We hire machines to contractors, councils and landowners who mow steep road banks, dams and orchards. Walking behind a mower there is dangerous. We need a remote-controlled tracked flail mower that one person steers from safe ground.

Our customers are strangers to the machine. They hit posts, stones and hidden wire, tip machines over, and bring them back unwashed. A day's work is done far from mains power. Flails and other wearing parts must be changeable in our yard with ordinary tools. A dead machine must stay put on the bank, yet be towable. Nobody may switch it on without permission.

It must pass a 1 m garden gate and stand on a small trailer with a 2.1 m bed. Low branches and fence rails limit its height.

The maker is a small steel fabricator of farm machinery. It has no budget for moulds, patterns or press tools, and four people must finish one machine every two working days.

| Need | Target or limit |
|---|---|
| Volume | 120 a year |
| Cutting width | 750 mm nominal |
| Cutting height | at least 20 to 90 mm, set without tools, under 50 N by hand |
| Slope, up and across | 50° |
| Travel speed | at least 5 km/h |
| Length, width | up to 2,100 and 1,000 mm |
| Height without transmitter | up to 700 mm |
| Mass | up to 400 kg |
| Post met by the front, middle or corner | 2,500 N |
| Lying on its back, on one point of a top edge | 1,700 N |
| Tail meeting the foot of a bank | 1,200 N upward |
| Radio signal lost | cutter and track drive cut off within 1 s |
| Parked without power | holds on 50° |
| Build cost | up to €13,000 |

---

**What the bank asks**

The 50° bank comes first. I budget 340 kg, so the weight pulls downhill with 340 × 9.81 × sin 50° = 2.6 kN. To cross without tipping, the centre of gravity must lie low: the tracks' outer edges are 380 mm from the middle, and 380 / tan 50° = 319 mm. Engine and pump therefore go down between the tracks.

Batteries would be quiet, but six hours at 5 kW is 30 kWh, or about 200 kg of cells, half the permitted mass. I take an 11 kW petrol engine.

The cutter could hang under the chassis. Its flails sweep a circle of 282 mm, the engine with its tank is 424 mm tall, and with 20 mm of cut that makes 726 mm before any hood. That breaks the 700 mm limit and lifts the engine. So the head is pushed ahead, where it also cuts before the tracks flatten the grass.

**One axis for three motions**

The head must follow the ground, the tracks should rock a little over bumps, and power must reach the rotor. A hydraulic motor on the rotor would be easy to place, but two conversions at 85% waste over a quarter of the cutter's power, and it adds a pump circuit to the cost. Belts are cheaper. One down the middle would leave an uncut strip, so the last belt runs outside the right track, and its countershaft passes through the track's loop.

A belt needs a constant centre distance. With the head hinged at the chassis's front wall, 20° of lift would bring rotor and countershaft 9 mm closer. I put the head's hinge on the countershaft's line instead, and rock the tracks about the same line, 3° each way. The head floats from 10° down to 20° up, and windows in 8 mm front plates are its stops. Two springs relieve it: 2 × 450 N × 0.20 m = 180 Nm, about a third of what I estimate for an 86 kg head.

**Drive and holding**

Each track has a 160 cm³ oil motor, fed in closed circuit by its own half of a tandem pump of 2 × 10 cm³. At 175 bar and 85% a motor gives 380 Nm. The bank asks 2.6 kN × 0.092 m / 2 = 120 Nm. The pump turns at 3,600 × 100 / 118 = 3,050 rpm, and at 91% the sprockets make 174 rpm, which is 6 km/h. Gearboxes with steering clutches would cost less oil but steer in jerks, which is bad on a bank.

Oil motors leak, so a spring pushes a 16 mm pin between each sprocket's teeth when power goes. If one pin takes the whole 2.6 kN, it sees 2,600 × 11 / 341 = 84 MPa. For towing, a screw draws each pin and a valve frees each motor. Then nothing holds it on a bank, so each end has two eyes for the sling of a winch rope, pulled taut from uphill before the pins are drawn. At the permitted 400 kg the rope carries 400 × 9.81 × sin 50° = 3.0 kN. A single eye in the bumper's middle would bring the tube to 281 MPa, with little left for a jerk. Two 8 mm plates, welded on 140 mm from its ends, leave 1,500 × 140 / 2,084 = 101 MPa. At the rear, two holes in the tail plate do. The pull through head arms, hook and tail is still to be tested.

**Cutter**

An electromagnetic clutch with a brake sits on the crankshaft. Pulleys of 125 to 140 and 106 to 118 turn the rotor at 2,890 rpm, or 43 m/s at the tips. Sixteen pairs of flails stand 46 mm apart, and each pair sweeps 59 mm, so the rows overlap. The flails are 4 mm hardened 42CrMo4 steel with both edges ground, and can be turned round when blunt. They swing back from a stone, where fixed blades would pass the blow to the shaft.

The rotor is a welded 88.9 mm tube on self-aligning bearings. The right one is fixed and the left one slides, which takes up welding errors in the head. Chains close the front. They hang about 140 mm from a rod 180 mm outside the flails' circle, so they can't be caught.

**Height by hand**

An electric lift would add an actuator, its driver and wiring in the dirtiest place. The cost limit speaks against it. A crank turns an M14 screw that swings a 108 mm roller behind the rotor. The jack carries about 1.0 kN, which asks 2.7 Nm at a friction of 0.15, or 34 N on an 80 mm handle. The same crank lifts the head for transport, and a hand lever hooks it up.

**Steel that needs no tools of its own**

At 120 a year, castings or pressings can't repay their tools. Nearly everything is laser-cut plate, folded or welded, with turned seats. The tub is 4 mm S235, folded in one piece, and the covers are 2 mm. Plates need straight folds, and slots or spigots that locate them for welding. In welded pieces, bearing and bush seats are cut after welding, because welding pulls them out of line.

S355 goes where loads concentrate: the 15 mm track beams, the 8 mm head arms, and the bumper. The bumper is a 34 × 3 tube, 780 mm long. With 2,500 N in its middle and its ends taken as free, it sees 234 MPa, where S235 would be at its yield. The sprockets are 15 mm wear plate of 450 HB, welded to turned hubs. The track is tensioned by a plain screw, without a recoil spring.

Engine, clutch, pump, motors, locks, belts, tracks and radio are bought.

**Oil, current and stopping**

Four pressure hoses run along the floor to the motors. The head has no wiring. A 25 A fuse protects the 12 V supply, apart from the starter's own cables. The stop button and the receiver's safety contact, in series, feed two relays. Contacts can weld, so those of the two relays lie in series as well. When either drops, the engine stops, the cutter brakes, the pumps spring to neutral and the locks fall. At each start the board closes one after the other and reads the voltage behind each; if a contact has stuck, the engine stays off. With the button pressed and its key drawn, nobody can start the machine.

**Building and service**

The weldments are coated first. Then the stub and countershaft go on the chassis, and the finished head slides in. One 20 mm shaft, pushed through the hollow left stub, carries both its arms. Pump, tank, engine and belts follow from above, then panels and covers, the track units, and last the rotor belt and cage.

The head slides on its arms to tension the rotor belt. The engine slides forward on its bed to take its belts, and sprung idlers then keep them tight. The cage swings up about its front feet to free the covers. The flails are reached from the front with the apron off, and two 16 mm spanners change them. Whether the other wearing parts also come off with ordinary tools is to be tried on the first machine.

**Check against the brief**

- Cutting width: met, 749 mm.
- Cutting height: met, 10 to 100 mm. The 34 N is calculated and still to be tested in dirt.
- Slope: missed as drawn. The drive is strong enough. Grip, tipping and the engine's oil supply at 50° are to be tested. Driven or parked, it needs a grip of tan 50° = 1.19, more than rubber finds on grass, so the tracks need steel spikes and, if a pull test falls short, that rope. How many spikes, how long, and how they hold without cutting the tracks' cords has to be worked out with that test. Straight uphill the machine may sit back on its tail ribs. Its rear road wheels must stand lower and further back. The locks leave them only 7 mm, so locks, sprockets and tail must move back too, on longer tracks, by an amount to be worked out once it's weighed.
- Speed: met, 6 km/h by calculation.
- Size: met, about 1,840 long, 888 wide over belt guard and skid, and 589 high. The tail has 2,100 − 1,840 = 260 mm to grow.
- Mass: to be weighed. I budget 340 kg, and adding up my estimates gives nearer 360, without the spikes and the longer tracks and tail, so I'll weigh the first one.
- Post: to be tested. On the corner, the near arm takes about 4 kN. The arms' shaft sees 4,000 × 6.2 / 774 = 32 MPa where it leaves its boss. The lug of the belt's tension bolt sees 4,000 × 12 / 192 = 250 MPa, under S355's 355, and is the weak spot, with its weld.
- On its back: to be tested. I estimate 90 Nm in a cage foot. Beside its 22 mm hinge hole it yields at (42 − 22) × 8² / 6 × 355 = 76 Nm, so the foot must be wider or thicker there, unless a closer sum shows that the clamped collar carries enough past the hole.
- Tail: to be tested. Even a rib that takes it all sees at most 1,200 × 36 / 16² = 169 MPa, but the sheet that it's welded to isn't worked out.
- Signal loss: to be tested.
- Parking: missed until the tracks have their spikes, then to be tested. The pins are strong enough, but a track can creep by up to one tooth, 72 mm, before its pin bears.
- Cost: not costed. Flat plate, the hand crank, the belts and the plain track screw serve it.
- Building time: not shown. Four people have 4 × 2 = 8 working days between them for each machine; the hours for cutting, welding, turning and assembly must be added up before release.

One more trade-off: in transport the roller hangs 59 mm clear, but only about 30 when the chassis rocks forward, so ramps need care, and loading over a steep one is missed so far. The lever must hook the head higher, which takes a longer jack; the steepest ramp decides how high.

The model that follows doesn't have the spikes, the longer tracks with their moved wheels, locks and tail, or the higher hook yet. Each of them guards people, as do the rope's eyes and the two relays, so I can't release the machine for hire before all are built in and tested.

design.py (build123d, millimetres) builds the pieces and their assembly, and ends with product, the parts list, where each made piece names the folder of its shop programs. Part 1 of 5:

FILE: design.py
"""Radio-controlled tracked flail mower: 750 mm cut, petrol engine, hydrostatic track drive.

x runs to the rear, y to the right, z up from the floor. Plates keep the machine's x and z as their datum;
turned pieces stand on their own z axis. Of two copies the first is the left one.
"""
import math
from functools import cache

from build123d import *


SIDES = LEFT, RIGHT = -1, 1
CUT = Mode.SUBTRACT
CLEAR = {3: 3.4, 5: 5.5, 6: 6.6, 8: 9, 10: 11, 12: 13.5}  # clearance holes, ISO 273
PITCH = {3: 0.5, 5: 0.8, 6: 1, 8: 1.25, 10: 1.5, 12: 1.75, 14: 2, 20: 1.5, 22: 1.5, 36: 2}
SLIP = 0.05  # running and sliding fits; it comes off the shaft
BUSH_PLAY = 0.1  # in bronze bushes, whose bores close by 0.035 as they are pressed in; it comes off the shaft
PRESS, LIGHT_PRESS, FLOATING = 0.02, 0.01, 0.02  # seats of outer rings: under size, N7 and M7; over size where the ring must slide, H7
JOURNAL, SLIDE_ON = 0.01, 0.02  # over size under a turning inner ring, k5; under size where a hub or ring slides on, g6
BORE_STOCK, STUB_STOCK = 0.4, 1  # left on each side of bores and rotor journals, and cut after welding
EDGE_BREAK = 0.3  # on cut edges that a hand meets; it isn't drawn
CLINCH = {5: (6.4, 8.7, 2), 6: (8.7, 11, 4)}  # self-clinching nuts: hole, body, height

# Transverse axes (x, z)
PIVOT = (-62, 168)  # countershaft, head float and track rocking
ROTOR = (-788, 182)
CRANK = (275, 268)
PUMP = (-130, 330)
SPROCKET = (360, 155)
IDLER = (-342, 122)
ROLLER = (-592, 54)
ROLLER_PIVOT = (-783, 84)
FLOAT_RANGE = (-10, 20)
ROCK = 3

# Chassis
TUB_Y, TUB_T, FLOOR_Z, WALL_Z = 240, 4, 60, 262
TUB_FRONT, FLOOR_END, TAIL_Z, TAIL_X, TUB_END = -225, 420, 240, 465, 540
TUB_IN, FLOOR_TOP = TUB_Y - TUB_T, FLOOR_Z + TUB_T
LEDGE_X, LEDGE_Z = (150, 490), 372  # the left wall rises to carry the battery
RAIL_Y, RAIL_T, RAIL_FRONT, RAIL_END, RAIL_Z = 133, 5, -505, 30, 205
NOSE_FLOOR_X, NOSE_FLOOR_Z, NOSE_FLOOR_T = -275, 153, 3
FRONT_T, FRONT_TOP, WINDOW_PLAY = 8, 380, 0.7
EAR_TOP, LEFT_EARS, RIGHT_EARS = 297, [(-196, -52), (6, 126)], [(-196, -52), (6, 356)]
SILL_W, SILL_T, PAD_FOOT = 80, 15, 160
PAD_D, PAD_T, STUB_D, STUB_FLANGE_D, STUB_FLANGE_T, STUB_PCD = 130, 10, 60, 106, 10, 84
STUB_END, HOUSING_END = 312, 412
BED_X, BED_Y, BED_Z, BED_T, BED_WING, ENGINE_SLIDE = (175, 410), 105, 135, 5, (115, 105), 12
ENGINE_FEET = [(CRANK[0] + dx, y) for dx in (-55, 55) for y in (-60, 60)]
BRACKET_Y, BRACKET_T, BULKHEAD_X = 101, 6, -211
BUFFER, BUFFER_D, BUFFER_L, BUFFER_PIN_D, DOUBLER_T, ROCK_STOP_D, ROCK_STOP_T = (104, 168), 56, 20, 20, 8, 76, 6
CATCH, CATCH_D, CATCH_COLLAR, CATCH_GROOVE, CATCH_HEAD = (-465, 205), 10, (36, 7), 11, (20, 2.5)
REAR_X, REAR_T, REAR_FLANGE_X, SHELF_X, SHELF_Z = 548, 3, 497, 447, 527.5
REAR_SCREWS, LEG_SCREW, LEG_T = [(515, 267), (515, 312)], (515, 392), 5
TAIL_PLATE, TAIL_PLATE_Z, TAIL_PLATE_T, TAIL_BUFFER, TAIL_BUFFER_SIZE = [(572, 139), (633, 77)], 120, 4, (612, 76), (30, 25)
TAIL_RIB_Y, TAIL_RIB_T, TAIL_RIB_TOP, TAIL_RIB_TIP = 58, 6, 125, (628, 8)
SHIELD_X, SHIELD_Y, SHIELD_Z, SHIELD_T, SHIELD_LEADS = 392, 90, (233, 280), 3, (135, 258)

# Covers
COVER_T, COVER_HEM_Z = 2, 240
COVER_SCREW_Z, RIGHT_HEM_Z = 285, 268  # both lie above the track, so that the covers come off with it in place
COVER_Y = TUB_Y + COVER_T
COVER = [(TUB_FRONT, 385), (-178, 462), (-68, 462), (-22, 385)]
GRILLE, GRILLE_R, GRILLE_SLOTS = (-130, 345), (26, 78), 26
COVER_SCREWS = [-208, -40]
LEFT_GUARD_X, LEFT_GUARD_TOP, LEFT_GUARD_SCREWS = (-18, 150), 328, [-7, 138]
RIGHT_GUARD = [(-18, 398), (345, 342), (400, 280)]
RIGHT_GUARD_IN, RIGHT_GUARD_SCREWS, SLOT_W, SLOT_PITCH = 112, [-7, 368], 5, 12
NOSE_Y, NOSE_TOP_Y, NOSE_TIP, NOSE_SLOPE, NOSE_BEVEL, NOSE_FRONT = 135, 85, (-508, 348), 18.5, 42, -522
RAIL_SCREWS, RAIL_EAR = [(-385, 283), (-280, 251)], 14  # the nose cover's screws lie above the head's arms
FILLER = (-359, 47)

# Cage
CAGE_Y, CAGE_TOP, CAGE_LOW, CAGE_BEND_R = 312, 565, 422, 45
CAGE_D, POST_D, CAGE_WALL, NOTCH_LAND = 25, 22, 2, 6
KNEE, SHOULDER_X, CORNER_X, CAGE_END, CAGE_END_Y = (-260, 392), -46, 524, 620, 205
POST_X, END_POST_Y, CROSS_X = (222, 493), 150, -130
FOOT_Y, FOOT_T, FOOT_FLANGE_Z, FOOT_SCREWS = 180, 8, (195, 372), [(212, 215), (212, 262), (212, 355)]
KNEE_D, KNEE_L, KNEE_SPIGOT, KNEE_PLUG, KNEE_WASHER = 36, 12, 22, 12, (13, 35, 5)  # the cage's hinge
BAR_T, BAR_W, BAR_LIP, BAR_PLATE_T, FRONT_BAR_X, REAR_BAR_X, REAR_BOLT_X, STAY = 5, 38, 28, 3, 447, 536, 545, (531, 224)
BAR_Z = CAGE_TOP + CAGE_D / 2
CORNER_SLOPE = (CAGE_Y - CAGE_END_Y) / (CAGE_END - CORNER_X)
BAR_BOLTS = [(FRONT_BAR_X, CAGE_Y), (REAR_BOLT_X, CAGE_Y - (REAR_BOLT_X - CORNER_X) * CORNER_SLOPE)]

# Track units
TRACK_Y, TRACK_W, TRACK_LINKS, CARCASS, CORD, TRACK_T, HORN = 315, 130, 28, 19, 10, 30, 13  # rubber track 130 x 72 x 28
SPROCKET_R, SPROCKET_TEETH, IDLER_R, IDLER_TEETH, DISC_T, TOOTH_H = 82, 8, 92, 9, 15, 15
SPROCKET_HUB_D, SPROCKET_HUB_Y, IDLER_HUB_D, IDLER_HUB_Y, IDLER_TRAVEL = 56, (296, 340), 70, (TRACK_Y - 20, TRACK_Y + 20), 20
WHEEL_R, WHEEL_W, WHEEL_RIM, WHEEL_DISH, WHEEL_WAIST, WHEEL_PITCH, KINK = 60, 86, 18, 12, 74, 172, 4.7
MID_WHEEL = (22, TRACK_T + WHEEL_R)
WHEELS = [(MID_WHEEL[0] - WHEEL_PITCH, MID_WHEEL[1]), MID_WHEEL, (MID_WHEEL[0] + WHEEL_PITCH * math.cos(math.radians(KINK)), MID_WHEEL[1] + WHEEL_PITCH * math.sin(math.radians(KINK)))]
WHEEL_SEAT = WHEEL_W / 2 - WHEEL_DISH  # from the track's middle to a bearing's outer face
BEAM_Y, BEAM_T = 255, 15
BEAM_OUT = BEAM_Y + BEAM_T
HUB_D, HUB_BORE, HUB_Y = 78, 66, (252, 301)
GUIDE_Y, GUIDE_T, GUIDE_W, GUIDE_FLAT, GUIDE_TIP = 366, 6, 52, 268, (304, 26)
SLIDE_TOP, SLIDE_HALF, SLIDE_R, SLIDE_TILT, SLIDE_STAYS = (30, 232), 52, 2000, 1.8, [(6, 192), (54, 192)]  # carries the upper run clear of the pivot
MOTOR_D, MOTOR_END, MOTOR_NOSE, MOTOR_FLANGE_T, MOTOR_BOLT, MOTOR_PORT = 92, 156, 292, 12, 38, (172, 18)
MOTOR_SHAFT_D, MOTOR_TAPER = 35, 0.1  # cone 1:10, ISO/R 775
MOTOR_KEY = (10, 11, 19.3)  # DIN 6885: width; from the axis, the floor of its seat and the roof of its way
LOCK_R, LOCK_ANGLE, LOCK_D, LOCK_END, LOCK_NOSE_D, LOCK_PIN_D, LOCK_STROKE, LOCK_BOLT_R, LOCK_TILT = 91, 194, 44, 190, 32, 16, 18, 30, 105  # parking locks
RELEASE_SEAT, RELEASE_L = 43, 90  # a lock's release screw, M6: its head's place from the beam's inner face, and its length
MOTOR_FLAT, TOW_VALVE_D, TOW_VALVE_L, TOW_SLOT = 36, 12, (12, 6), (10, 40)  # the valve's length in and out of the motor; the key's way through the rear floor
SAE_A_PILOT, SAE_A_BOLTS = 82.55, 106.4  # SAE J744 flange A
TENSION_X, TENSION_Y, TENSION_T = -265, 280.5, 10
B6204, B6005, B2206 = (20, 28.6, 47, 14), (25, 32, 47, 12), (30, 40, 62, 20)  # bore, inner ring, outside, width

# Head
HEAD_Y, SIDE_T, HOOD_T = 395, 5, 3
HEAD_IN = HEAD_Y - SIDE_T
HOOD = [(-603, 150), (-603, 220), (-637, 302), (-738, 369), (-846, 365), (-935, 317), (-980, 215), (-1022, 222)]
HOOD_REAR = HOOD[0][0]
APRON_X, APRON_BOLT_X, APRON_BOLT_Y, BROW_X, FENDER = (-988, -1155), -1003, [-350, -175, 0, 175, 350], -1120, (12, 16)
APRON_LIP, APRON_FOOT, APRON_INSET = 26, (-1122, 158), 6
BUMPER, BUMPER_D, BUMPER_WALL = (-1163, 292), 34, 3
TOW_EYE, TOW_EYE_Y, TOW_EYE_T, TAIL_EYE, TOW_HOLE = (-1157, 330), 250, 8, (616, 30), 14  # two eyes at each end, for the shackles of a winch rope's sling
SKID, SKID_D, SKID_WALL, SKID_R, SKID_T = [(-1191, 277), (-1114, 110), (-796, 50)], 28, 2, 60, 5
SKID_BOLTS = [(-1127, 227), (-1067, 140), (-957, 118), (-814, 86)]
RIB_Y, RIB_T, RIB_BOLTS, RIB_EYE = 164, 6, [(-562, 230), (-498, 230)], (-793, 382)
RIB_OUT = RIB_Y + RIB_T
BEARING_BOLTS = [(ROTOR[0] + dx, ROTOR[1] + dz) for dx in (-31, 31) for dz in (-31, 31)]
NIPPLE = (ROTOR[0], ROTOR[1] + 23)
ROTOR_SLOT = [ROTOR, (ROTOR[0], 126), (-832, 112), (-895, 48)]  # the drive stub comes in through the right side plate, 9 or more from every hole
SKIRT_R = 145  # the side plates and the skids reach 4 beyond the flails' circle
# No chain reaches the flails: the front ones hang 141 from a rod that is 180 from the flails' circle, the side ones 71 from a rod that is 88 from it.
CHAIN_ROD, CHAIN_PITCH, CHAINS, CHAIN_LINK, CHAIN_LINKS, HANGER_Y = (-1108, 150), 24, 30, (5, 35, 11), 4, 368
CHAIN_ROD_L, HANGERS = 2 * HANGER_Y + 28, [-HANGER_Y, -8 * CHAIN_PITCH, 0, 8 * CHAIN_PITCH, HANGER_Y]
SIDE_ROD, SIDE_ROD_D, SIDE_ROD_L, SIDE_HANGER_T, SIDE_CHAIN_X = (378, 78), 8, 100, 5, -1042  # a spring pin, driven through two hangers
SIDE_HANGERS = [SIDE_CHAIN_X + k * (SIDE_ROD_L - SIDE_HANGER_T) / 2 for k in (-1, 1)]
SIDE_CHAIN_PITCH, SIDE_CHAINS, SIDE_CHAIN_LINKS = 15, 6, 2  # ends short of the floor
FLAP_Y, FLAP_W, FLAP_L, FLAP_T, FLAP_STRIP_T, FLAP_SCREW, FLAP_PITCH = 286, 212, 120, 4, 3, 16, 82
FLAP_ROOT_Z, FLAP_TILT, FLAP_SEAT = 196, 45, (36, 5)
POINTER, TICK_R, TICK_SWING, TICKS = (-661, 199), (150, 165), (6.6, -13.8), 10  # cutting heights of 10 to 100

# Rotor
ROTOR_D, ROTOR_WALL, ROTOR_HALF, ROTOR_SEAT, ROTOR_FLOAT = 88.9, 5, 357, 366, 2
CARRIER_D, CARRIER_RIM, CARRIER_TIP_D, CARRIER_LIP, CARRIER_THREAD = 112, 10, 95, (91, 7), 15
ROTOR_SCREW_L, ROTOR_SCREW_RELIEF, ROTOR_SCREW_HEAD, ROTOR_SCREW_SOCKET, GREASE_WAY = 22, 3, (54, 15), (10, 7), 2.5
FLAIL_R, FLAIL_PITCH, FLAIL_T, FLAIL_W, FLAIL_SHANK, FLAIL_WING, FLAIL_ANGLE, FLAIL_BEVEL = 70, 46, 4, 35, 52, 33, 55, 30
FLAIL_ROWS = [0, 180, 90, 270, 180, 0, 270, 90] * 2  # balanced in both planes
LUG_T, FLAIL_LAND, FLAIL_BUSH_D, FLAIL_BUSH_L = 6, 0.5, 16, 9
FORK_PLAY = 0.2  # lugs are welded over a gauge so much longer than their bush, and stay bare inside; the bolt draws them on to it

# Roller and height crank
ROLLER_D, ROLLER_WALL, ROLLER_HALF, ROLLER_ARM_Y, ROLLER_ARM_T, SHOE_Y = 108, 3.6, 385, 396, 5, 428
ROLLER_TIE, ROLLER_TIE_D, ROLLER_TIE_WALL, VENT = (-578, 128), 30, 5, (4, 100)
JACK_TOP, JACK_FOOT, JACK_OUTER, JACK_INNER, JACK_WALL, JACK_CAP = (-607, 365), (-570, 160), 30, 25, 2, 12
JACK_LENGTH = math.dist(JACK_TOP, JACK_FOOT)
JACK_TILT = math.degrees(math.atan2(JACK_FOOT[0] - JACK_TOP[0], JACK_TOP[1] - JACK_FOOT[1]))
JACK_EYE, JACK_EYE_D, JACK_TRAVEL = (-23, -30), 16, (-26, 92)  # it cuts 10 high at -26 and 100 at 55; the rest lifts the head to its prop
JACK_END, RAM_END, JACK_PIN_HOLE, RAM_SLEEVE_D = -175, -JACK_LENGTH - 12, 8.3, 12
SPINDLE_D, SPINDLE_NECK, SPINDLE_COLLAR, SPINDLE_RELIEF, JACK_NUT_T, CRANK_PIN = 14, 12, 6, 5, 11, (4, 7)
JACK_NUT_Z = -JACK_CAP - SPINDLE_COLLAR + JACK_TRAVEL[0]
SPINDLE_END = JACK_NUT_Z - JACK_NUT_T - JACK_TRAVEL[1]
SPINDLE_THREAD = -JACK_CAP - SPINDLE_COLLAR - SPINDLE_RELIEF - SPINDLE_END
JACK_LUG_Y, JACK_LUG_T = 16, 5
KEEPER_TILT, KEEPER_SWING = 30.5, 19
KEEPER_SPRING, KEEPER_SPRING_FITTED = (8.2, 16, 0.6, 1.05), 0.8  # DIN 2093 B 16: bore, outside, thickness, free height; it presses with 300 N, and the keeper moves at 20 N
CRANK_HUB_D, CRANK_HUB_L, HANDLE_D, HANDLE_Z, HANDLE_R, HANDLE_H, HANDLE_BEND_R = 22, 22, 10, 15, 80, 40, 15
CRANK_PLAY = 0.8  # between hub and cap, whose plate is rolled to 0.5 either way; the head's weight keeps the spindle's collar on the cap

# Head arms, springs and transport prop
ARM_Y, ARM_T, ARM_HALF, ARM_KNEE, ARM_SLIDE = 156, 8, 35, (-340, 205), (12, 20)  # the head slides forward and rearward
ARM_BUSH, BUSH_PRESS = (20, 25, 12), 0.04  # bronze bushes are sold r6
BOSS_SPIGOT, BOSS_REACH, PIVOT_TUBE_D, PIVOT_TUBE_WALL, ARM_PIN_END, ARM_SCREW_Y = 32, 32, 38, 2.9, 170, 113
RUB_D, RUB_T, RUB_R = 50, 6, 169  # pads that guide the arms sideways in the front plates
WINDOW_Y = (ARM_Y - RUB_T - WINDOW_PLAY, ARM_Y + ARM_T + RUB_T + WINDOW_PLAY)
EYE_LUG_X, EYE_LUG_T, EYE_T = -434, 6, 12
CUP_SQUARE = (24, 5, 10, 6)  # DIN 603 M10: head, its height, square, its height
SPRING_TOP, SPRING_FOOT, SPRING_PLATE_BOLT = (-250, 300), (-510, 172), (-543, 190)
SPRING_D, SPRING_WIRE, SPRING_COILS, SPRING_FREE = 36, 5, 30, 205
SPRING_PIN_D, SPRING_PIN_L, SPRING_GROOVE = 20, 46, 36
PROP, PROP_Y, PROP_T, PROP_THROW, PROP_STOP_D = (-508, 279), 149, 6, 30, 10
PROP_LIFT, PROP_SET, PROP_CLEAR, CRANK_LIFT = 4, 20, 6.5, 7.5  # lift and throw when hooked; the lift that frees the lever; the crank's, of which the chassis' pitch takes 0.6
PROP_LEG, PROP_BACK, PROP_ROOF, PROP_LIP, PROP_CRADLE = 25, 18, 26, (7, 10), 8  # the hook, from the pin's centre
PROP_STOP, PROP_EAR, PROP_ANCHOR, PROP_HANDLE = (-530, 254), (-472, 297), (-357, 250), (97, 140)
PROP_SPRING_Y, PROP_SPRING_D, PROP_SPRING_WIRE, PROP_SPRING_COILS, PROP_SPRING_FREE = 176, 10, 1.2, 66, 98

# Belts and guard; SPA section to ISO 4183, pulleys by datum diameter
GROOVE_PITCH, BELT_OVER, BELT_UNDER = 15, 2.75, 7.25
CLUTCH_PD, COUNTER_IN_PD, COUNTER_OUT_PD, ROTOR_PD, ENGINE_PD, PUMP_PD = 125, 140, 106, 118, 100, 118
CLUTCH_BELT_Y, ROTOR_BELT_Y, PUMP_BELT_Y = 204.5, 432.5, 131.5
COUNTER_Y, PULLEY_END = (198, TUB_IN - PAD_T), 440
KEY_L, KEY_END, DISC_H, LOCK_T = 22, 3, 6, 2  # pulley keys; end discs and their lock washers
SHAFT_DISC_D, PULLEY_DISC_H, PULLEY_DISC_SINK = 34, 10, 22.4
COUNTER_L, DRIVE_STUB_L = PULLEY_END - COUNTER_Y[0] - 2, PULLEY_END - 1 - ROTOR_HALF
COUNTER_KEYS = [(KEY_END, KEY_END + KEY_L), (COUNTER_L - KEY_END - KEY_L, COUNTER_L - KEY_END)]
ROTOR_KEY = (DRIVE_STUB_L - KEY_END - KEY_L, DRIVE_STUB_L - KEY_END)
CRANKSHAFT_D, CRANKSHAFT_Y, PUMP_SHAFT_D = 25.4, (116, 203), 19
JOCKEY_PD, JOCKEY_ARM, JOCKEY_HUB = 90, 95, (48, 40)  # the tensioners' grooved rollers, the smallest SPA pulleys of ISO 4183; their hub's diameter and length
CLUTCH_JOCKEY, PUMP_JOCKEY = ((150, 222), 236), ((-15, 262), 339)  # foot and the arm's direction; each is wound up to press with 180 N
TORQUE_SCREW = (188, 283)  # inside the pump belt, which so comes off over the clutch
GUARD = [(-90, 35), (-48, 77), (755, 77), (803, 30)]  # upper half, from the rotor along the belt
GUARD_Y, GUARD_T, GUARD_BACK_T, GUARD_SCREW_Y, GUARD_SCREW_X = (403, 460), 2, 3, 430, [40, 350, 660]
GUARD_BACK_SCREWS = [(-73, 0), (92, -30), (92, 30)]
CLIP_GROOVE, THRUST_T, GUARD_PLAY = (57, 2.15), 2, 0.5  # DIN 471 groove for a shaft of 60
GUARD_CLIPS = [GUARD_Y[0] - GUARD_PLAY - THRUST_T - CLIP_GROOVE[1], GUARD_Y[0] + GUARD_BACK_T + GUARD_PLAY]
GUARD_TILT = math.degrees(math.atan2(ROTOR[1] - PIVOT[1], PIVOT[0] - ROTOR[0]))

# Hydraulics
PUMP_HALF, PUMP_Y, TRUNNIONS, SWASH = (55, 50), (-125, 85), [-70, 30], 15
SERVO_SCREW, SET_SCREW_Z, FILTER, FILTER_SCREW = 36, -17, (70, -198, 228), 22
OIL_TANK_Y, OIL_TANK_T, OIL_TANK_TAB, NECK_D, NECK_H, NECK_THREAD = 100, 2, 21, 36, 58, 16
OIL_TANK = [(-475, NOSE_FLOOR_Z + OIL_TANK_T), (-475, 320), (-400, 362), (-305, 362), (-305, NOSE_FLOOR_Z + OIL_TANK_T)]
OIL_TANK_SCREWS = [(x, y) for x in (OIL_TANK[0][0] - 12, OIL_TANK[-1][0] + 12) for y in (-76, 76)]
HOSE_GROMMET = (22, 28, 34, 29)  # bore, hole, rim, bead
OIL_PORTS, PORT_D, PORT_L = [(-35, 195), (50, 262)], 22, 14  # suction and return, M22 x 1.5 to ISO 9974
VALVE_L, VALVE_Y, VALVE_Z, VALVE_COIL, VALVE_SCREWS = 35, 34, (76, 120), (32, 45), [(-25, 98), (25, 98)]
COOLER_X, COOLER_Y, COOLER_Z, COOLER_SCREWS = (-200, -56), (-232, -180), (272, 412), [(-185, 197), (-150, 197)]

# Engine and electrics
FUEL_CAP, WING_NUT = (332, -9), (89, -118)
TRAY_X, TRAY_Y, TRAY_T, TRAY_TOP, TRAY_SCREWS = (115, 440), (-291, -205), 3, 576, [(215, -222), (425, -222)]
GROMMETS = [((200, 400), 25, 30, 36, 36), ((426, 440), 14, 18, 24, 19)]  # place, bore, hole, rim, bead
FUSE_X, FUSE_Z, FUSE_H, FUSE_SCREW = (205, 247), (455, 495), 18, (215, 485)
BATTERY_X, BATTERY_SIZE, CLAMP_SCREWS = 228, (181, 76, 167), [(238, 564), (388, 564)]
TYPE_PLATE, TYPE_PLATE_SIZE, TYPE_RIVET_D = (311, 527), (105, 74, 1), 2  # DIN 825
RECEIVER_X, RECEIVER_Z, RECEIVER_SCREWS = (120, 202), (420, 533), [(161, 440), (161, 513)]
BOX_X, BOX_Y, BOX_Z, BOX_T, BOX_SEAT, BOX_BRACKET_T = (285, 495), (170, 260), (362, 520), 2, 24, 4
LID_GAP, SEAL_T, SEAL_W = 2, 3, (22, 10)  # foam squeezed by a third
GASKET_T, GASKET_GAP = 1.5, 1.2  # flat rubber under the fittings, squeezed by a fifth
LID_SCREWS = [(x, z) for x in (298, 482) for z in (377, 503)]
BOX_SCREWS, BRACKET_SCREWS = [(474, 395), (474, 488)], [(200, 395), (200, 488)]
TAB_SCREW, TAB_T = (507, 507), 6
STOP_KEY = (2, 8, 22)  # thickness, blade, bow
STOP_BUTTON, HOUR_METER, GLANDS = (394, 218), (328, 218), [(384, 232), (416, 232), (448, 232)]
BOARD, BOARD_SIZE, BOARD_HOLES, STANDOFF_L = (385, 424), (150, 88, 1.6), [(x, y) for x in (-69, 69) for y in (-38, 38)], 8
PLUGS = {"supply": (-58, -20), "fan": (-40, -20), "servos": (-12, -20), "clutch": (14, -20), "engine": (44, -20),
         "receiver": (-52, 34), "stop": (-9, 34), "meter": (45, 34)}  # on the board
TRANSMITTER = (530, 40)


# ---- Drawing aids

def polar(centre, radius, angle):
    return centre[0] + radius * math.cos(math.radians(angle)), centre[1] + radius * math.sin(math.radians(angle))


def bearing_of(a, b):
    """The direction from a to b, in degrees."""
    return math.degrees(math.atan2(b[1] - a[1], b[0] - a[0]))


def swung(point, centre, angle):
    return polar(centre, math.dist(point, centre), bearing_of(centre, point) + angle)


def height_at(a, b, x):
    return a[1] + (b[1] - a[1]) * (x - a[0]) / (b[0] - a[0])


def on_slope(line, z):
    return height_at(*(p[::-1] for p in line), z), z


def xyz(point, y):
    return point[0], y, point[1]


def on_y(y, points):
    """A side view's corners (x, z, radius) set at y."""
    return [(p[0], y, *p[1:]) for p in points]


def wire_through(points, size, close=True):
    """Straight lines through corners of `size` coordinates; one more number rounds that corner."""
    spots, edges, runs = [Vector(*p[:size]) for p in points], [], []
    for k, (p, spot) in enumerate(zip(points, spots)):
        if len(p) == size:
            runs.append((spot, spot))
            continue
        back, on = (spots[k - 1] - spot).normalized(), (spots[(k + 1) % len(spots)] - spot).normalized()
        half = math.radians(back.get_angle(on)) / 2
        runs.append((spot + back * (p[size] / math.tan(half)), spot + (back + on).normalized() * (p[size] / math.sin(half) - p[size]), spot + on * (p[size] / math.tan(half))))
    for k, run in enumerate(runs):
        if len(run) == 3:
            edges.append(Edge.make_three_point_arc(*run))
        if (close or k < len(runs) - 1) and (runs[(k + 1) % len(runs)][0] - run[-1]).length > 1e-6:
            edges.append(Edge.make_line(run[-1], runs[(k + 1) % len(runs)][0]))
    return Wire(edges)


def region(*points):
    face = Face(wire_through(points, 2))
    return face if face.normal_at().Z > 0 else Face(wire_through(points[::-1], 2))


def outline(*points, mode=Mode.ADD):
    add(region(*points), mode=mode)


def discs(d, *places, mode=Mode.ADD):
    with Locations(*places):
        Circle(d / 2, mode=mode)


def holes(d, *places):
    discs(d, *places, mode=CUT)


def slot(a, b, width, mode=CUT):
    SlotCenterPoint(((a[0] + b[0]) / 2, (a[1] + b[1]) / 2), b, width, mode=mode)


def arc_slot(centre, radius, start, end, width, mode=CUT):
    SlotArc(Edge.make_three_point_arc(*(polar(centre, radius, a) for a in (start, (start + end) / 2, end))), width, mode=mode)


def rod(d, a, b, mode=Mode.ADD):
    way = Vector(b) - Vector(a)
    add(Solid.make_cylinder(d / 2, way.length, Plane(origin=a, z_dir=way)), mode=mode)


def drill(d, way, depth, *places):
    add([Solid.make_cylinder(d / 2, depth, Plane(origin=p, z_dir=way)) for p in places], mode=CUT)


def block(x, y, z, r=0, along=None, mode=Mode.ADD):
    """A box between the limits x, y and z, with all its edges rounded, or those along one axis."""
    (x0, x1), (y0, y1), (z0, z1) = sorted(x), sorted(y), sorted(z)
    box = Solid.make_box(x1 - x0, y1 - y0, z1 - z0, Plane(origin=(x0, y0, z0)))
    add(box.fillet(r, box.edges().filter_by(along) if along else box.edges()) if r else box, mode=mode)


def turned(*corners, mode=Mode.ADD):
    """A body of revolution about z through corners (diameter, z); a third number chamfers that corner."""
    spots, points = [Vector(c[0] / 2, c[1]) for c in corners], []
    for k, (c, spot) in enumerate(zip(corners, spots)):
        ways = [(spots[k - 1] - spot).normalized(), (spots[(k + 1) % len(spots)] - spot).normalized()]
        points += [spot + way * c[2] for way in ways] if len(c) == 3 else [spot]
    add(Solid.revolve(Face(Wire.make_polygon([(p.X, 0, p.Y) for p in points])), 360, Axis.Z), mode=mode)


def end_hole(d, z, way, depth):
    """A tapped centre hole with its drill's run-out and point."""
    core, floor = round(d - PITCH[d] + 0.01, 1), z + way * (depth + 3 * PITCH[d])
    turned((0, z), (d, z), (d, z + way * depth), (core, z + way * depth), (core, floor), (0, floor + way * 0.3 * core), mode=CUT)


def blind_hole(d, place, way, depth):
    """A drilled hole with its point."""
    at = Plane(origin=place, z_dir=way)
    add([Solid.make_cylinder(d / 2, depth, at), Solid.make_cone(d / 2, 0, 0.3 * d, at.offset(depth))], mode=CUT)


def key_seat(d, width, depth, z0, z1):
    """DIN 6885 form A, on the +x side of a shaft."""
    add(make_key(width, 2 * depth, z1 - z0).moved(Pos(d / 2 - depth, 0, (z0 + z1) / 2)), mode=CUT)


def keyed_bore(bore, key, z0, z1):
    rod(bore, (0, 0, z0), (0, 0, z1), CUT)
    block((0, bore / 2 + key[1]), (-key[0] / 2, key[0] / 2), (z0, z1), mode=CUT)


def tube_along(points, d, wall, radius):
    path = wire_through([points[0], *((*p, radius) for p in points[1:-1]), points[-1]], 3, close=False)
    start = Plane(origin=points[0], z_dir=Vector(points[1]) - Vector(points[0]))
    add(Solid.sweep(Face(Wire.make_circle(d / 2, start), [Wire.make_circle(d / 2 - wall, start)]), path))


def strips(profile, y0, y1):
    """Panels from y0 to y1 between the corners of a side view."""
    return [[xyz(a, y0), xyz(b, y0), xyz(b, y1), xyz(a, y1)] for a, b in zip(profile, profile[1:])]


def flange(a, b, way, inset=0):
    """A panel that stands on the edge a to b and reaches `way`."""
    a, b = Vector(a), Vector(b)
    a, b = a + (b - a).normalized() * inset, b - (b - a).normalized() * inset
    return [tuple(p) for p in (a, b, b + Vector(way), a + Vector(way))]


def shared_edge(one, other):
    """Where two panels lie on one line: a point, the direction, and how far each of them reaches along it."""
    for a, b in zip(one, one[1:] + one[:1]):
        way = (b - a).normalized()
        for c, d in zip(other, other[1:] + other[:1]):
            reach = sorted((p - a).dot(way) for p in (c, d))
            if all((p - a).cross(way).length < 1e-4 for p in (c, d)) and min(reach[1], (b - a).length) - max(reach[0], 0) > 1:
                return a, way, [[0, (b - a).length], reach]


def folded(t, r, toward, *panels):
    """Sheet of thickness t. The panels are one of its skins, the metal lies `toward` that side of the first; each further panel
    is bent from the first earlier one that it shares an edge with, at the inner radius r, with reliefs where needed."""
    corners = [[Vector(*p[:3]) for p in panel] for panel in panels]
    faces = [Face(wire_through(panel, 3)) for panel in panels]
    spin = [sum((a.cross(b) for a, b in zip(c, c[1:] + c[:1])), Vector()).normalized() for c in corners]
    metal, bends = [spin[0] * math.copysign(1, spin[0].dot(Vector(toward)))], []
    for k in range(1, len(panels)):
        j, (origin, way, reaches) = next((j, edge) for j in range(k) if (edge := shared_edge(corners[j], corners[k])))
        lo, hi = max(s[0] for s in reaches), min(s[1] for s in reaches)
        middle = origin + way * ((lo + hi) / 2)
        into = [u if faces[i].is_inside(middle + u * 0.5) else -u for i in (j, k) for u in [spin[i].cross(way)]]
        angle, outer = 180 - into[0].get_angle(into[1]), metal[j].dot(into[1]) > 0
        metal.append(spin[k] if (spin[k].dot(into[0]) > 0) == outer else -spin[k])
        back = (r + t * outer) * math.tan(math.radians(angle / 2))
        for i, u, reach in zip((j, k), into, reaches):
            cuts = [(lo, hi, back)]
            for end, over, sign in ((lo, lo - reach[0], -1), (hi, reach[1] - hi, 1)):
                cuts.append((end, end + sign * (over + 3 * back + t), back) if over < back + 3 * t else (end, end + sign * 1.5 * t, back + t))
            for s0, s1, depth in cuts:
                patch = Face(Wire.make_polygon([origin + way * s + u * d for s, d in ((s0, -1), (s1, -1), (s1, depth), (s0, depth))]))
                faces[i] = faces[i].cut(patch).faces()[0]
        bends.append((j, k, origin, way, into, back, angle, outer, lo, hi))
    solids = [Solid.extrude(face, n * t) for face, n in zip(faces, metal)]
    for j, k, origin, way, into, back, angle, outer, lo, hi in bends:
        for i, u in zip((j, k), into):
            ends = [(Vector(v) - origin).dot(way) for v in faces[i].vertices() if abs((Vector(v) - origin).dot(u) - back) < 1e-4]
            lo, hi = max(lo, min(ends)), min(hi, max(ends))
        root = origin + into[0] * back
        section = Face(Wire.make_polygon([root + way * s + metal[j] * d for s, d in ((lo, 0), (hi, 0), (hi, t), (lo, t))]))
        solids.append(Solid.revolve(section, angle, Axis(root + metal[j] * (r + t if outer else -r), into[1].cross(into[0]))))
    add(solids[0].fuse(*solids[1:], tol=1e-5).clean())


def wraps(wheels):
    """For a belt that runs anticlockwise round wheels (centre, radius): each wheel with the angles of its wrap."""
    leave = [bearing_of(a, b) - math.degrees(math.acos((ra - rb) / math.dist(a, b))) for (a, ra), (b, rb) in zip(wheels, wheels[1:] + wheels[:1])]
    return [(c, r, leave[k - 1], leave[k - 1] + (leave[k] - leave[k - 1]) % 360) for k, (c, r) in enumerate(wheels)]


def belt_line(wheels, out=0):
    arcs, edges = wraps(wheels), []
    for (c, r, start, end), (c2, r2, start2, _) in zip(arcs, arcs[1:] + arcs[:1]):
        edges.append(Edge.make_three_point_arc(*(xyz(polar(c, r + out, a), 0) for a in (start, (start + end) / 2, end))))
        edges.append(Edge.make_line(xyz(polar(c, r + out, end), 0), xyz(polar(c2, r2 + out, start2), 0)))
    return Wire(edges)


def facing(point, way):
    """A place whose z axis points along `way`."""
    return Plane(origin=point, x_dir=(0, 1, 0) if abs(way[0]) > 0.9 else Vector(0, 1, 0).cross(Vector(way)) if not way[1] else (1, 0, 0), z_dir=way).location


def outward(side, point, y):
    """A place at y on that side of the machine, its z axis pointing outward."""
    return facing(xyz(point, side * y), (0, side, 0))


def inward(side, point, y):
    return facing(xyz(point, side * y), (0, -side, 0))


def across(y):
    """The side view's sketch plane at y; it faces the left."""
    return Plane.XZ.offset(-y)


X, Y, Z, NX, NY, NZ = (1, 0, 0), (0, 1, 0), (0, 0, 1), (-1, 0, 0), (0, -1, 0), (0, 0, -1)

# ---- Places that follow from the sizes

ARM_EDGES = {s: [polar(p, ARM_HALF, bearing_of(ARM_KNEE, PIVOT) + s * 90) for p in (PIVOT, ARM_KNEE)] for s in SIDES}
RUB = polar(PIVOT, RUB_R, bearing_of(PIVOT, ARM_KNEE))
WALL_SCREWS = {s: [(x, COVER_SCREW_Z) for x in COVER_SCREWS + guard] for s, guard in zip(SIDES, (LEFT_GUARD_SCREWS, RIGHT_GUARD_SCREWS))}
STUB_BOLTS = [polar(PIVOT, STUB_PCD / 2, 45 + 90 * k) for k in range(4)]
MOTOR_BOLTS = [(SPROCKET[0] + dx, SPROCKET[1] + dz) for dx in (-MOTOR_BOLT, MOTOR_BOLT) for dz in (-MOTOR_BOLT, MOTOR_BOLT)]
PUMP_BOLTS = [(PUMP[0], PUMP[1] + s * SAE_A_BOLTS / 2) for s in SIDES]
SERVO_SCREWS = [(y, PUMP[1] + s * SERVO_SCREW) for y in TRUNNIONS for s in SIDES]
FILTER_SCREWS = [(FILTER[0] + s * FILTER_SCREW, FILTER[2]) for s in SIDES]
GUIDE_SCREWS = [polar((0, 0), WHEEL_PITCH, 180 - KINK / 2), (0, 0), polar((0, 0), WHEEL_PITCH, KINK / 2)]
SLIDE_CENTRE = polar(SLIDE_TOP, SLIDE_R, 270 + SLIDE_TILT)
TRACK_WHEELS = [(IDLER, IDLER_R), (WHEELS[1], WHEEL_R), (WHEELS[2], WHEEL_R), (SPROCKET, SPROCKET_R), (SLIDE_CENTRE, SLIDE_R)]
LOCK = polar(SPROCKET, LOCK_R, LOCK_ANGLE)
LOCK_BOLTS = [polar(LOCK, LOCK_BOLT_R, angle) for angle in (LOCK_TILT, LOCK_TILT + 180)]
TAIL_SLOPE = (FLOOR_END - 1, FLOOR_TOP), (TAIL_X - 1, TAIL_Z + 1)
TAIL_OUT = xyz(polar((0, 0), 1, bearing_of(*TAIL_SLOPE) - 90), 0)
TYPE_RIVETS = [(TYPE_PLATE[0] + u * (TYPE_PLATE_SIZE[0] / 2 - 4), TYPE_PLATE[1] + v * (TYPE_PLATE_SIZE[1] / 2 - 6)) for u in SIDES for v in SIDES]
JOCKEYS = [polar(foot, JOCKEY_ARM, angle) for foot, angle in (CLUTCH_JOCKEY, PUMP_JOCKEY)]
JOCKEY_PLANES = [TUB_IN - CLUTCH_BELT_Y, PUMP_BELT_Y - BRACKET_Y]  # from each tensioner's wall to the middle of its belt
CAGE_SLOPE = KNEE, (SHOULDER_X, CAGE_TOP)
CAGE_CORNERS = [(CORNER_X, -CAGE_Y), (CAGE_END, -CAGE_END_Y), (CAGE_END, CAGE_END_Y), (CORNER_X, CAGE_Y)]
LOW_RAIL_X = KNEE[0] + (CAGE_LOW - KNEE[1]) / math.tan(math.radians(bearing_of(*CAGE_SLOPE))) + 10
TOP_RAILS = {s: [xyz(KNEE, s * (FOOT_Y + KNEE_L)), *on_y(s * CAGE_Y, CAGE_SLOPE), *((x, s * y, CAGE_TOP) for x, y in ((CORNER_X, CAGE_Y), (CAGE_END, CAGE_END_Y), (CAGE_END, 0)))] for s in SIDES}
LOW_RAIL = [(*p, CAGE_LOW) for p in [(LOW_RAIL_X, -CAGE_Y), *CAGE_CORNERS, (LOW_RAIL_X, CAGE_Y)]]
HANDLE = [(-CRANK_HUB_D / 2, 0, HANDLE_Z), (-HANDLE_R, 0, HANDLE_Z), (-HANDLE_R, 0, HANDLE_Z + HANDLE_H)]
JACK = Pos(*xyz(JACK_TOP, 0)) * Rot(0, -JACK_TILT, 0)
JACK_PIVOT = swung((JACK_TOP[0] + JACK_EYE[0], JACK_TOP[1] + JACK_EYE[1]), JACK_TOP, JACK_TILT)
GUARD_AT = Pos(*xyz(ROTOR, 0)) * Rot(0, GUARD_TILT, 0)
SKID_WAY = xyz(polar((0, 0), 1, bearing_of(SKID[1], SKID[0])), 0)
APRON_TILT = bearing_of(HOOD[-1], HOOD[-2])
APRON_TOP = height_at(*HOOD[-2:], APRON_X[1])
APRON_BOLTS = [facing((APRON_BOLT_X, y, height_at(*HOOD[-2:], APRON_BOLT_X)), xyz(polar((0, 0), 1, 90 + APRON_TILT), 0)) for y in APRON_BOLT_Y]
FLAPS = [Pos(HOOD_REAR, s * FLAP_Y, FLAP_ROOT_Z) * Rot(0, FLAP_TILT, 0) for s in SIDES]
FLAP_SCREWS = [(FLAP_SCREW, k * FLAP_PITCH) for k in (-1, 0, 1)]
TICK_LINES = [[polar(ROLLER_PIVOT, r, bearing_of(ROLLER_PIVOT, POINTER) + TICK_SWING[0] + k * (TICK_SWING[1] - TICK_SWING[0]) / (TICKS - 1)) for r in TICK_R] for k in range(TICKS)]
FLAIL_WAY = Vector(0, math.sin(math.radians(FLAIL_ANGLE)), math.cos(math.radians(FLAIL_ANGLE)))
STATIONS = [Pos(*xyz(ROTOR, (k - (len(FLAIL_ROWS) - 1) / 2) * FLAIL_PITCH)) * Rot(0, a, 0) * Pos(0, 0, FLAIL_R) for k, a in enumerate(FLAIL_ROWS)]
CARRIER_FLOOR, GREASE_Z = HEAD_IN - ROTOR_SEAT - B2206[3], ROTOR_SEAT + B2206[3] + GREASE_WAY - ROTOR_HALF
SPRING_ENDS = {s: (Vector(xyz(SPRING_TOP, s * (FOOT_Y + SPRING_GROOVE))), Vector(xyz(SPRING_FOOT, s * (RIB_OUT + SPRING_GROOVE)))) for s in SIDES}
PROP_SPRING_ENDS = Vector(xyz(PROP_ANCHOR, -PROP_SPRING_Y)), Vector(xyz(PROP_EAR, -PROP_SPRING_Y))
SPRING_FITTED = (SPRING_ENDS[RIGHT][0] - SPRING_ENDS[RIGHT][1]).length - SPRING_PIN_D - 2
PROP_SPRING_FITTED = math.dist(PROP_ANCHOR, PROP_EAR) - 8
BOARD_AT = outward(RIGHT, BOARD, BOX_Y[0] + STANDOFF_L) * Rot(0, 0, 180)


def track_links(shift=0.0):
    """At each link of the track: the point on its inner face, the outward direction, and the wheel it lies on."""
    arcs, runs = wraps(TRACK_WHEELS), []
    for (c, r, start, end), (c2, r2, start2, _) in zip(arcs, arcs[1:] + arcs[:1]):
        a, b = polar(c, r, end), polar(c2, r2, start2)
        runs.append((math.radians(end - start) * (r + CORD), lambda f, c=c, r=r, s=start, e=end: (polar(c, r, s + f * (e - s)), s + f * (e - s), c)))
        runs.append((math.dist(a, b), lambda f, a=a, b=b, e=end: ((a[0] + f * (b[0] - a[0]), a[1] + f * (b[1] - a[1])), e, None)))
    for k in range(TRACK_LINKS):
        along = (k + shift) * sum(length for length, _ in runs) / TRACK_LINKS
        for length, place in runs:
            if along < length:
                yield place(along / length)
                break
            along -= length


def tooth_phase(wheel):
    """Turns a toothed wheel so that its teeth stand in the track's windows."""
    angles = [angle for _, angle, on in track_links() if on == wheel]
    return Rot(0, -angles[len(angles) // 2], 0)


# ---- Chassis

def make_tub():
    def gap(front, rear, floor=WALL_Z):
        """From the rear forward, between two of the ears that take the covers' screws."""
        return [(rear, EAR_TOP, 4), (rear, floor, 4), (front, floor, 4), (front, EAR_TOP, 4)]

    keel = [(TUB_FRONT, EAR_TOP, 4), (TUB_FRONT, FLOOR_Z), (FLOOR_END, FLOOR_Z), (TAIL_X, TAIL_Z), (TUB_END, TAIL_Z)]
    left = [*keel, (TUB_END, LEDGE_Z), (LEDGE_X[0], LEDGE_Z), (LEDGE_X[0], EAR_TOP), *gap(*LEFT_EARS[1]), *gap(*LEFT_EARS[0])]
    lap, ear = RIGHT_HEM_Z + 2, RIGHT_EARS[1][1] + 24  # the right guard laps over the wall
    right = [*keel, (TUB_END, 330, 8), (490, 330, 8), (470, lap, 8), (ear, lap, 4), (ear, EAR_TOP, 8), *gap(*RIGHT_EARS[1], lap), *gap(*RIGHT_EARS[0])]
    with BuildPart() as tub:
        folded(TUB_T, 4, Z, *strips(keel[1:3], -TUB_Y, TUB_Y), on_y(-TUB_Y, left), on_y(TUB_Y, right),
               flange((LEDGE_X[0], -TUB_Y, LEDGE_Z), (LEDGE_X[1], -TUB_Y, LEDGE_Z), (0, TUB_Y + TRAY_Y[1], 0)))
        with BuildSketch(Plane.XZ):
            discs(STUB_D + 0.5, PIVOT)
            discs(CLEAR[8], *STUB_BOLTS)
            discs(BUFFER_PIN_D + 0.2, BUFFER)
            discs(CLINCH[6][0], *REAR_SCREWS)
            for place, d in ((SPROCKET, MOTOR_D), (LOCK, LOCK_D)):  # motor and lock rock clear of the wall
                middle = bearing_of(PIVOT, place)
                arc_slot(PIVOT, math.dist(PIVOT, place), middle - ROCK, middle + ROCK, d + 8, Mode.ADD)
        extrude(amount=TUB_Y, both=True, mode=CUT)
        drill(CLINCH[6][0], Y, TUB_T, *on_y(-TUB_Y, WALL_SCREWS[LEFT]), *on_y(TUB_IN, WALL_SCREWS[RIGHT]))
        drill(CLEAR[6], Y, TUB_T, *on_y(-TUB_Y, COOLER_SCREWS))
        drill(CLEAR[8], Y, TUB_T, *on_y(-TUB_Y, FILTER_SCREWS))
        drill(CLEAR[10], Y, TUB_T, xyz(CLUTCH_JOCKEY[0], TUB_IN))
        drill(CLINCH[6][0], NZ, TUB_T, *((*p, LEDGE_Z) for p in TRAY_SCREWS))
        drill(30, Z, TUB_T, *((*p, FLOOR_Z) for p in ENGINE_FEET))  # drains, and the socket's way to the engine bolts
    return tub.part


def make_sill():
    """Ties the two pivot pads across the floor."""
    with BuildPart() as sill:
        with BuildSketch():
            RectangleRounded(SILL_W, 2 * (TUB_IN - PAD_T), 3)
        extrude(amount=SILL_T)
    return sill.part

def make_rear_floor():
    foot, brow = map(Vector, TAIL_SLOPE)
    clip = foot + (brow - foot).normalized() * 5
    slope = [(p.X, s * y, p.Y) for s, corners in ((LEFT, 1), (RIGHT, -1)) for p, y in ((brow, TUB_IN), (clip, TUB_IN), (foot, TUB_IN - 5))[::corners]]
    with BuildPart() as floor:
        folded(3, 3, NX, slope, flange(slope[0], slope[-1], (TUB_END - brow.X, 0, 0)))
        with BuildSketch(Plane(origin=xyz(TAIL_SLOPE[0], 0), x_dir=Y, z_dir=TAIL_OUT)):
            for s in SIDES:
                rise = math.dist(TAIL_SLOPE[0], on_slope(TAIL_SLOPE, TAIL_PLATE_Z - TAIL_PLATE_T)) + 1
                with Locations((s * TAIL_RIB_Y, 0)):
                    Rectangle(TAIL_RIB_T + 0.2, 2 * rise)
                with Locations((s * MOTOR_PORT[0], math.dist(TAIL_SLOPE[0], on_slope(TAIL_SLOPE, SPROCKET[1])))):
                    SlotOverall(*TOW_SLOT[::-1], rotation=90)  # for the key of the tow valve
        extrude(amount=-3, mode=CUT)
    return floor.part


def make_tail_plate():
    root, half = on_slope(TAIL_SLOPE, TAIL_PLATE_Z)[0], TAIL_PLATE[0][1]
    with BuildPart() as plate:
        with BuildSketch(Plane.XY.offset(TAIL_PLATE_Z)):
            outline((root, -half), *((x, s * y, 10) for s in SIDES for x, y in TAIL_PLATE[::-s]), (root, half))
            holes(CLEAR[8], *((TAIL_BUFFER[0], s * TAIL_BUFFER[1]) for s in SIDES))
            holes(TOW_HOLE, *((TAIL_EYE[0], s * TAIL_EYE[1]) for s in SIDES))
        extrude(amount=-TAIL_PLATE_T)
    return plate.part


def make_tail_rib():
    """Carries the tail plate through the rear floor to the engine bed; its lower edge is the skid that meets a bank."""
    under, (tip, depth) = TAIL_PLATE_Z - TAIL_PLATE_T, TAIL_RIB_TIP
    with BuildPart() as rib:
        with BuildSketch(Plane.XZ):
            outline((BED_X[1], FLOOR_TOP + 5), (BED_X[1] + 3, FLOOR_TOP), (FLOOR_END + 8, FLOOR_TOP, 20), (tip, under - depth, 5), (tip, under), (FLOOR_END + 6, under), (BED_X[1] + 5, TAIL_RIB_TOP), (BED_X[1], TAIL_RIB_TOP))
        extrude(amount=TAIL_RIB_T / 2, both=True)
    return rib.part


def make_belt_shield():
    """Shuts the belts off from the opening under the control box: it runs from the rear floor up under the right guard's tail."""
    low, high = SHIELD_Z
    rear = on_slope(TAIL_SLOPE, low)[0] - 3 / TAIL_OUT[0]
    with BuildPart() as shield:
        folded(SHIELD_T, 3, Z, *strips([(rear, low), (SHIELD_X, low), (SHIELD_X, high)], SHIELD_Y, TUB_IN))
        drill(GROMMETS[1][2], X, SHIELD_T, (SHIELD_X, *SHIELD_LEADS))
    return shield.part


def make_rail():
    front, rear, top = PIVOT[0] - SILL_W / 2 - 0.3, PIVOT[0] + SILL_W / 2 + 0.3, FLOOR_TOP + SILL_T
    (x, z), edge = RAIL_SCREWS[0], WALL_Z + 5
    ear = [(x + 2 * RAIL_EAR, edge, 6), (x + RAIL_EAR, z + RAIL_EAR, 8), (x - RAIL_EAR, z + RAIL_EAR, 8), (x - 2 * RAIL_EAR, edge, 6)]
    with BuildPart() as rail:
        with BuildSketch(Plane.XZ):
            outline((RAIL_END, FLOOR_TOP), (RAIL_END, 115, 20), (-40, RAIL_Z, 30), (TUB_FRONT + 30, RAIL_Z, 10), (TUB_FRONT + 15, edge, 10), *ear, (RAIL_FRONT, edge, 10),
                    (RAIL_FRONT, NOSE_FLOOR_Z - 10, 8), (NOSE_FLOOR_X - 6, NOSE_FLOOR_Z - 10, 8), (TUB_FRONT - 10, FLOOR_TOP), (front, FLOOR_TOP), (front, top), (rear, top), (rear, FLOOR_TOP))
            holes(BOSS_SPIGOT + 0.2, PIVOT)
            holes(CATCH_D + 0.2, CATCH)
            holes(CLINCH[6][0], *RAIL_SCREWS)
        extrude(amount=RAIL_T / 2, both=True)
    return rail.part


def make_nose_floor():
    under, half = NOSE_FLOOR_Z - NOSE_FLOOR_T, RAIL_Y - RAIL_T
    with BuildPart() as floor:
        folded(NOSE_FLOOR_T, 3, X, *strips([(RAIL_FRONT + 2, COVER_HEM_Z), (RAIL_FRONT + 2, under), (NOSE_FLOOR_X - 2, under), (TUB_FRONT - 1, FLOOR_TOP)], -half, half))
        drill(CLINCH[6][0], NZ, NOSE_FLOOR_T, *((*p, NOSE_FLOOR_Z) for p in OIL_TANK_SCREWS))
    return floor.part


def arm_edge(angle, side, x):
    """The height at x of the head arm's upper (1) or lower (-1) edge with the head lifted by that angle."""
    return height_at(*(swung(p, PIVOT, -angle) for p in ARM_EDGES[side]), x)


def make_front_plate():
    low, high = arm_edge(FLOAT_RANGE[0], -1, TUB_FRONT), arm_edge(FLOAT_RANGE[1], 1, TUB_FRONT)
    with BuildPart() as plate:
        with BuildSketch(Plane.YZ):
            outline((RAIL_Y, FLOOR_TOP), (TUB_IN - 5, FLOOR_TOP), (TUB_IN, FLOOR_TOP + 5), (TUB_IN, FRONT_TOP, 3), (RAIL_Y, FRONT_TOP, 3))
            outline((WINDOW_Y[0], low, 3), (WINDOW_Y[1], low, 3), (WINDOW_Y[1], high, 3), (WINDOW_Y[0], high, 3), mode=CUT)  # the float's two stops
            holes(8, *FOOT_SCREWS)
        extrude(amount=FRONT_T / 2, both=True)
    return plate.part


def make_pivot_pad():
    (x, z), foot = PIVOT, FLOOR_TOP + 5
    with BuildPart() as pad:
        with BuildSketch(Plane.XZ):
            outline((x - PAD_FOOT / 2, foot, 3), (x + PAD_FOOT / 2, foot, 3), (x + PAD_D / 2 - 3, z + PAD_D / 2, 40), (x - PAD_D / 2 + 3, z + PAD_D / 2, 40))
            holes(STUB_D + 0.5, PIVOT)
            holes(8, *STUB_BOLTS)
        extrude(amount=PAD_T / 2, both=True)
    return pad.part


def make_arm_boss_blank(stock=0):
    face, bore = ARM_Y - 2.2 - RAIL_Y, ARM_BUSH[0] - 2 * stock
    with BuildPart() as boss:
        turned((bore, -BOSS_REACH, 0.5 + stock), (BOSS_SPIGOT, -BOSS_REACH, 1), (BOSS_SPIGOT, 0), (45, 0, 0.5), (45, face, 1), (bore, face, 0.5 + stock))
    return boss.part


def make_arm_boss():
    """Its spigot passes through the rail into the pivot tube."""
    with BuildPart() as boss:
        add(make_arm_boss_blank())
        drill(CLEAR[8], X, BOSS_SPIGOT, (0, 0, ARM_SCREW_Y - RAIL_Y))
    return boss.part


def make_pivot_tube():
    """Ties the two bosses, so that the rails take the head's loads in their own plane."""
    with BuildPart() as tube:
        add(make_tube(PIVOT_TUBE_D, PIVOT_TUBE_WALL, 2 * (RAIL_Y - RAIL_T)))
        drill(CLEAR[8], X, PIVOT_TUBE_D, *((0, 0, s * ARM_SCREW_Y) for s in SIDES))
    return tube.part


def make_pin(d, length):
    with BuildPart() as pin:
        turned((0, 0), (d, 0, 1), (d, length, 1), (0, length))
    return pin.part


def make_buffer_pin():
    return make_pin(BUFFER_PIN_D, BEAM_OUT + ROCK_STOP_T + 2 - TUB_IN)


def make_doubler():
    """Spreads the buffer pin's load over the wall, from the pivot pad to the engine bed."""
    with BuildPart() as doubler:
        with BuildSketch(Plane.XZ):
            outline((0, FLOOR_TOP + 8, 6), (BED_X[0], FLOOR_TOP + 8, 6), (BUFFER[0] + 34, 204, 30), (0, 204, 6))
            holes(BUFFER_PIN_D + 0.2, BUFFER)
        extrude(amount=DOUBLER_T / 2, both=True)
    return doubler.part


def make_catch_pin():
    """The prop lever stands between its collar and its head."""
    (d, collar), (head_d, head) = CATCH_COLLAR, CATCH_HEAD
    neck = collar + CATCH_GROOVE
    with BuildPart() as pin:
        turned((0, -RAIL_T), (CATCH_D, -RAIL_T, 1), (CATCH_D, 0), (d, 0, 0.5), (d, collar, 1), (CATCH_D, collar), (CATCH_D, neck), (head_d, neck), (head_d, neck + head, 0.5), (0, neck + head))
    return pin.part


def make_engine_bed():
    """Both legs run from wall to wall, as the floor's cross members."""
    half = [(BED_Y, BED_Z), (BED_Y, BED_WING[0]), (TUB_IN, BED_WING[1]), (TUB_IN, FLOOR_TOP + 5), (TUB_IN - 5, FLOOR_TOP)]
    legs = [[(x, s * y, z) for s in SIDES for y, z in half[::-s]] for x in BED_X]
    with BuildPart() as bed:
        folded(BED_T, 5, NZ, *strips([(x, BED_Z) for x in BED_X], -BED_Y, BED_Y), *legs)
        with BuildSketch(Plane.XY.offset(BED_Z)):
            for x, y in ENGINE_FEET:  # the engine slides forward to take its belts
                slot((x - ENGINE_SLIDE, y), (x, y), CLEAR[10], Mode.ADD)
        extrude(amount=-BED_T, mode=CUT)
        drill(6, X, BED_T, *((BED_X[0], *p) for p in VALVE_SCREWS))
    return bed.part


def make_pump_bracket():
    top, far = FRONT_TOP - 2, -RAIL_Y + RAIL_T
    cheek = [(BULKHEAD_X, FLOOR_TOP), (-104, FLOOR_TOP), (-104, 90, 20), (-95, 222, 20), (20, 228, 25), (20, 290, 25), (-60, 385, 25), (-105, 402, 15), (-170, 402, 15), (-190, top), (BULKHEAD_X, top)]
    with BuildPart() as bracket:
        folded(BRACKET_T, 8, NY, on_y(BRACKET_Y, cheek), [(BULKHEAD_X, BRACKET_Y, FLOOR_TOP), (BULKHEAD_X, BRACKET_Y, top), (BULKHEAD_X, far, top, 10), (BULKHEAD_X, far, FLOOR_TOP)])
        drill(SAE_A_PILOT + 0.25, NY, BRACKET_T, xyz(PUMP, BRACKET_Y))
        drill(CLEAR[10], NY, BRACKET_T, *on_y(BRACKET_Y, [*PUMP_BOLTS, PUMP_JOCKEY[0]]))
        with BuildSketch(Plane.YZ.offset(BULKHEAD_X)):
            discs(24, *((y, PUMP[1]) for y in TRUNNIONS))
            discs(HOSE_GROMMET[1], OIL_PORTS[1])
            discs(6, *SERVO_SCREWS)
            outline((-108, 110, 15), (-10, 110, 15), (-10, 280, 15), (-108, 280, 15))
        extrude(amount=BRACKET_T, mode=CUT)
    return bracket.part


def stub_body(end, clips, *bore):
    """Spigot, flange and the journal of a track unit, from the tub's outer face; DIN 471 grooves for the unit's clip and for those at y = clips."""
    journal, (floor, width) = STUB_D - BUSH_PLAY, CLIP_GROOVE
    grooves = [(d, y - TUB_Y + dy) for y in (HUB_Y[1] + THRUST_T + 0.3, *clips) for d, dy in ((journal, 0), (floor, 0), (floor, width), (journal, width))]
    turned((bore[0][0], -TUB_T - PAD_T, 0.5), (STUB_D, -TUB_T - PAD_T, 1), (STUB_D, 0), (STUB_FLANGE_D, 0, 0.5), (STUB_FLANGE_D, STUB_FLANGE_T, 0.5), (journal, STUB_FLANGE_T),
           *grooves, (journal, end, 1), (bore[-1][0], end, 0.5), *bore[-2:0:-1])
    with Locations((0, 0, STUB_FLANGE_T)), PolarLocations(STUB_PCD / 2, 4, 45):
        CounterSinkHole(CLEAR[8] / 2, 9, STUB_FLANGE_T, 90)


def make_pivot_stub():
    with BuildPart() as stub:
        stub_body(STUB_END - TUB_Y, [], (40, 0), (40, 0))
    return stub.part


def make_countershaft_housing():
    """The inner bearing locates the shaft; the outer one floats, 0.5 off its shoulder. Two clips at its end hold the belt guard's back between them."""
    fast, loose, width, start, end = B6005[2] - LIGHT_PRESS, B6005[2] + FLOATING, B6005[3], -TUB_T - PAD_T, HOUSING_END - TUB_Y
    with BuildPart() as housing:
        stub_body(end, GUARD_CLIPS, (fast, start), (fast, start + width), (40, start + width), (40, end - width - 0.5), (loose, end - width - 0.5), (loose, end))
    return housing.part


def make_countershaft():
    seat, journal, width, start = B6005[0] - SLIDE_ON, B6005[0] + JOURNAL, B6005[3], COUNTER_Y[0] + 1
    inner, outer = COUNTER_Y[1] + width - start, HOUSING_END - width - start
    with BuildPart() as shaft:
        turned((0, 0), (seat, 0, 1), (seat, inner - width), (journal, inner - width + 0.5), (journal, inner), (30, inner, 0.5),
               (30, outer, 0.5), (journal, outer), (journal, outer + width - 0.5), (seat, outer + width), (seat, COUNTER_L, 1), (0, COUNTER_L))
        end_hole(10, 0, 1, 24)
        end_hole(10, COUNTER_L, -1, 24)
        for span in COUNTER_KEYS:
            key_seat(B6005[0], 8, 4, *span)
    return shaft.part


def make_end_disc(screw, d):
    """Clamps a keyed hub against its shoulder."""
    with BuildPart() as disc:
        with BuildSketch():
            Circle(d / 2)
            Circle(CLEAR[screw] / 2, mode=CUT)
        extrude(amount=DISC_H)
    return disc.part


def make_shaft_disc():
    return make_end_disc(10, SHAFT_DISC_D)


def make_hub_disc():
    return make_end_disc(12, 44)


def make_pulley_disc():
    """With its countersunk screw, which is set in thread locker, it lies flush in the outer pulley, 8 from the guard."""
    with BuildPart() as disc:
        with BuildSketch():
            Circle(SHAFT_DISC_D / 2)
        extrude(amount=PULLEY_DISC_H)
        with Locations((0, 0, PULLEY_DISC_H)):
            CounterSinkHole(CLEAR[10] / 2, PULLEY_DISC_SINK / 2, PULLEY_DISC_H, 90)
    return disc.part
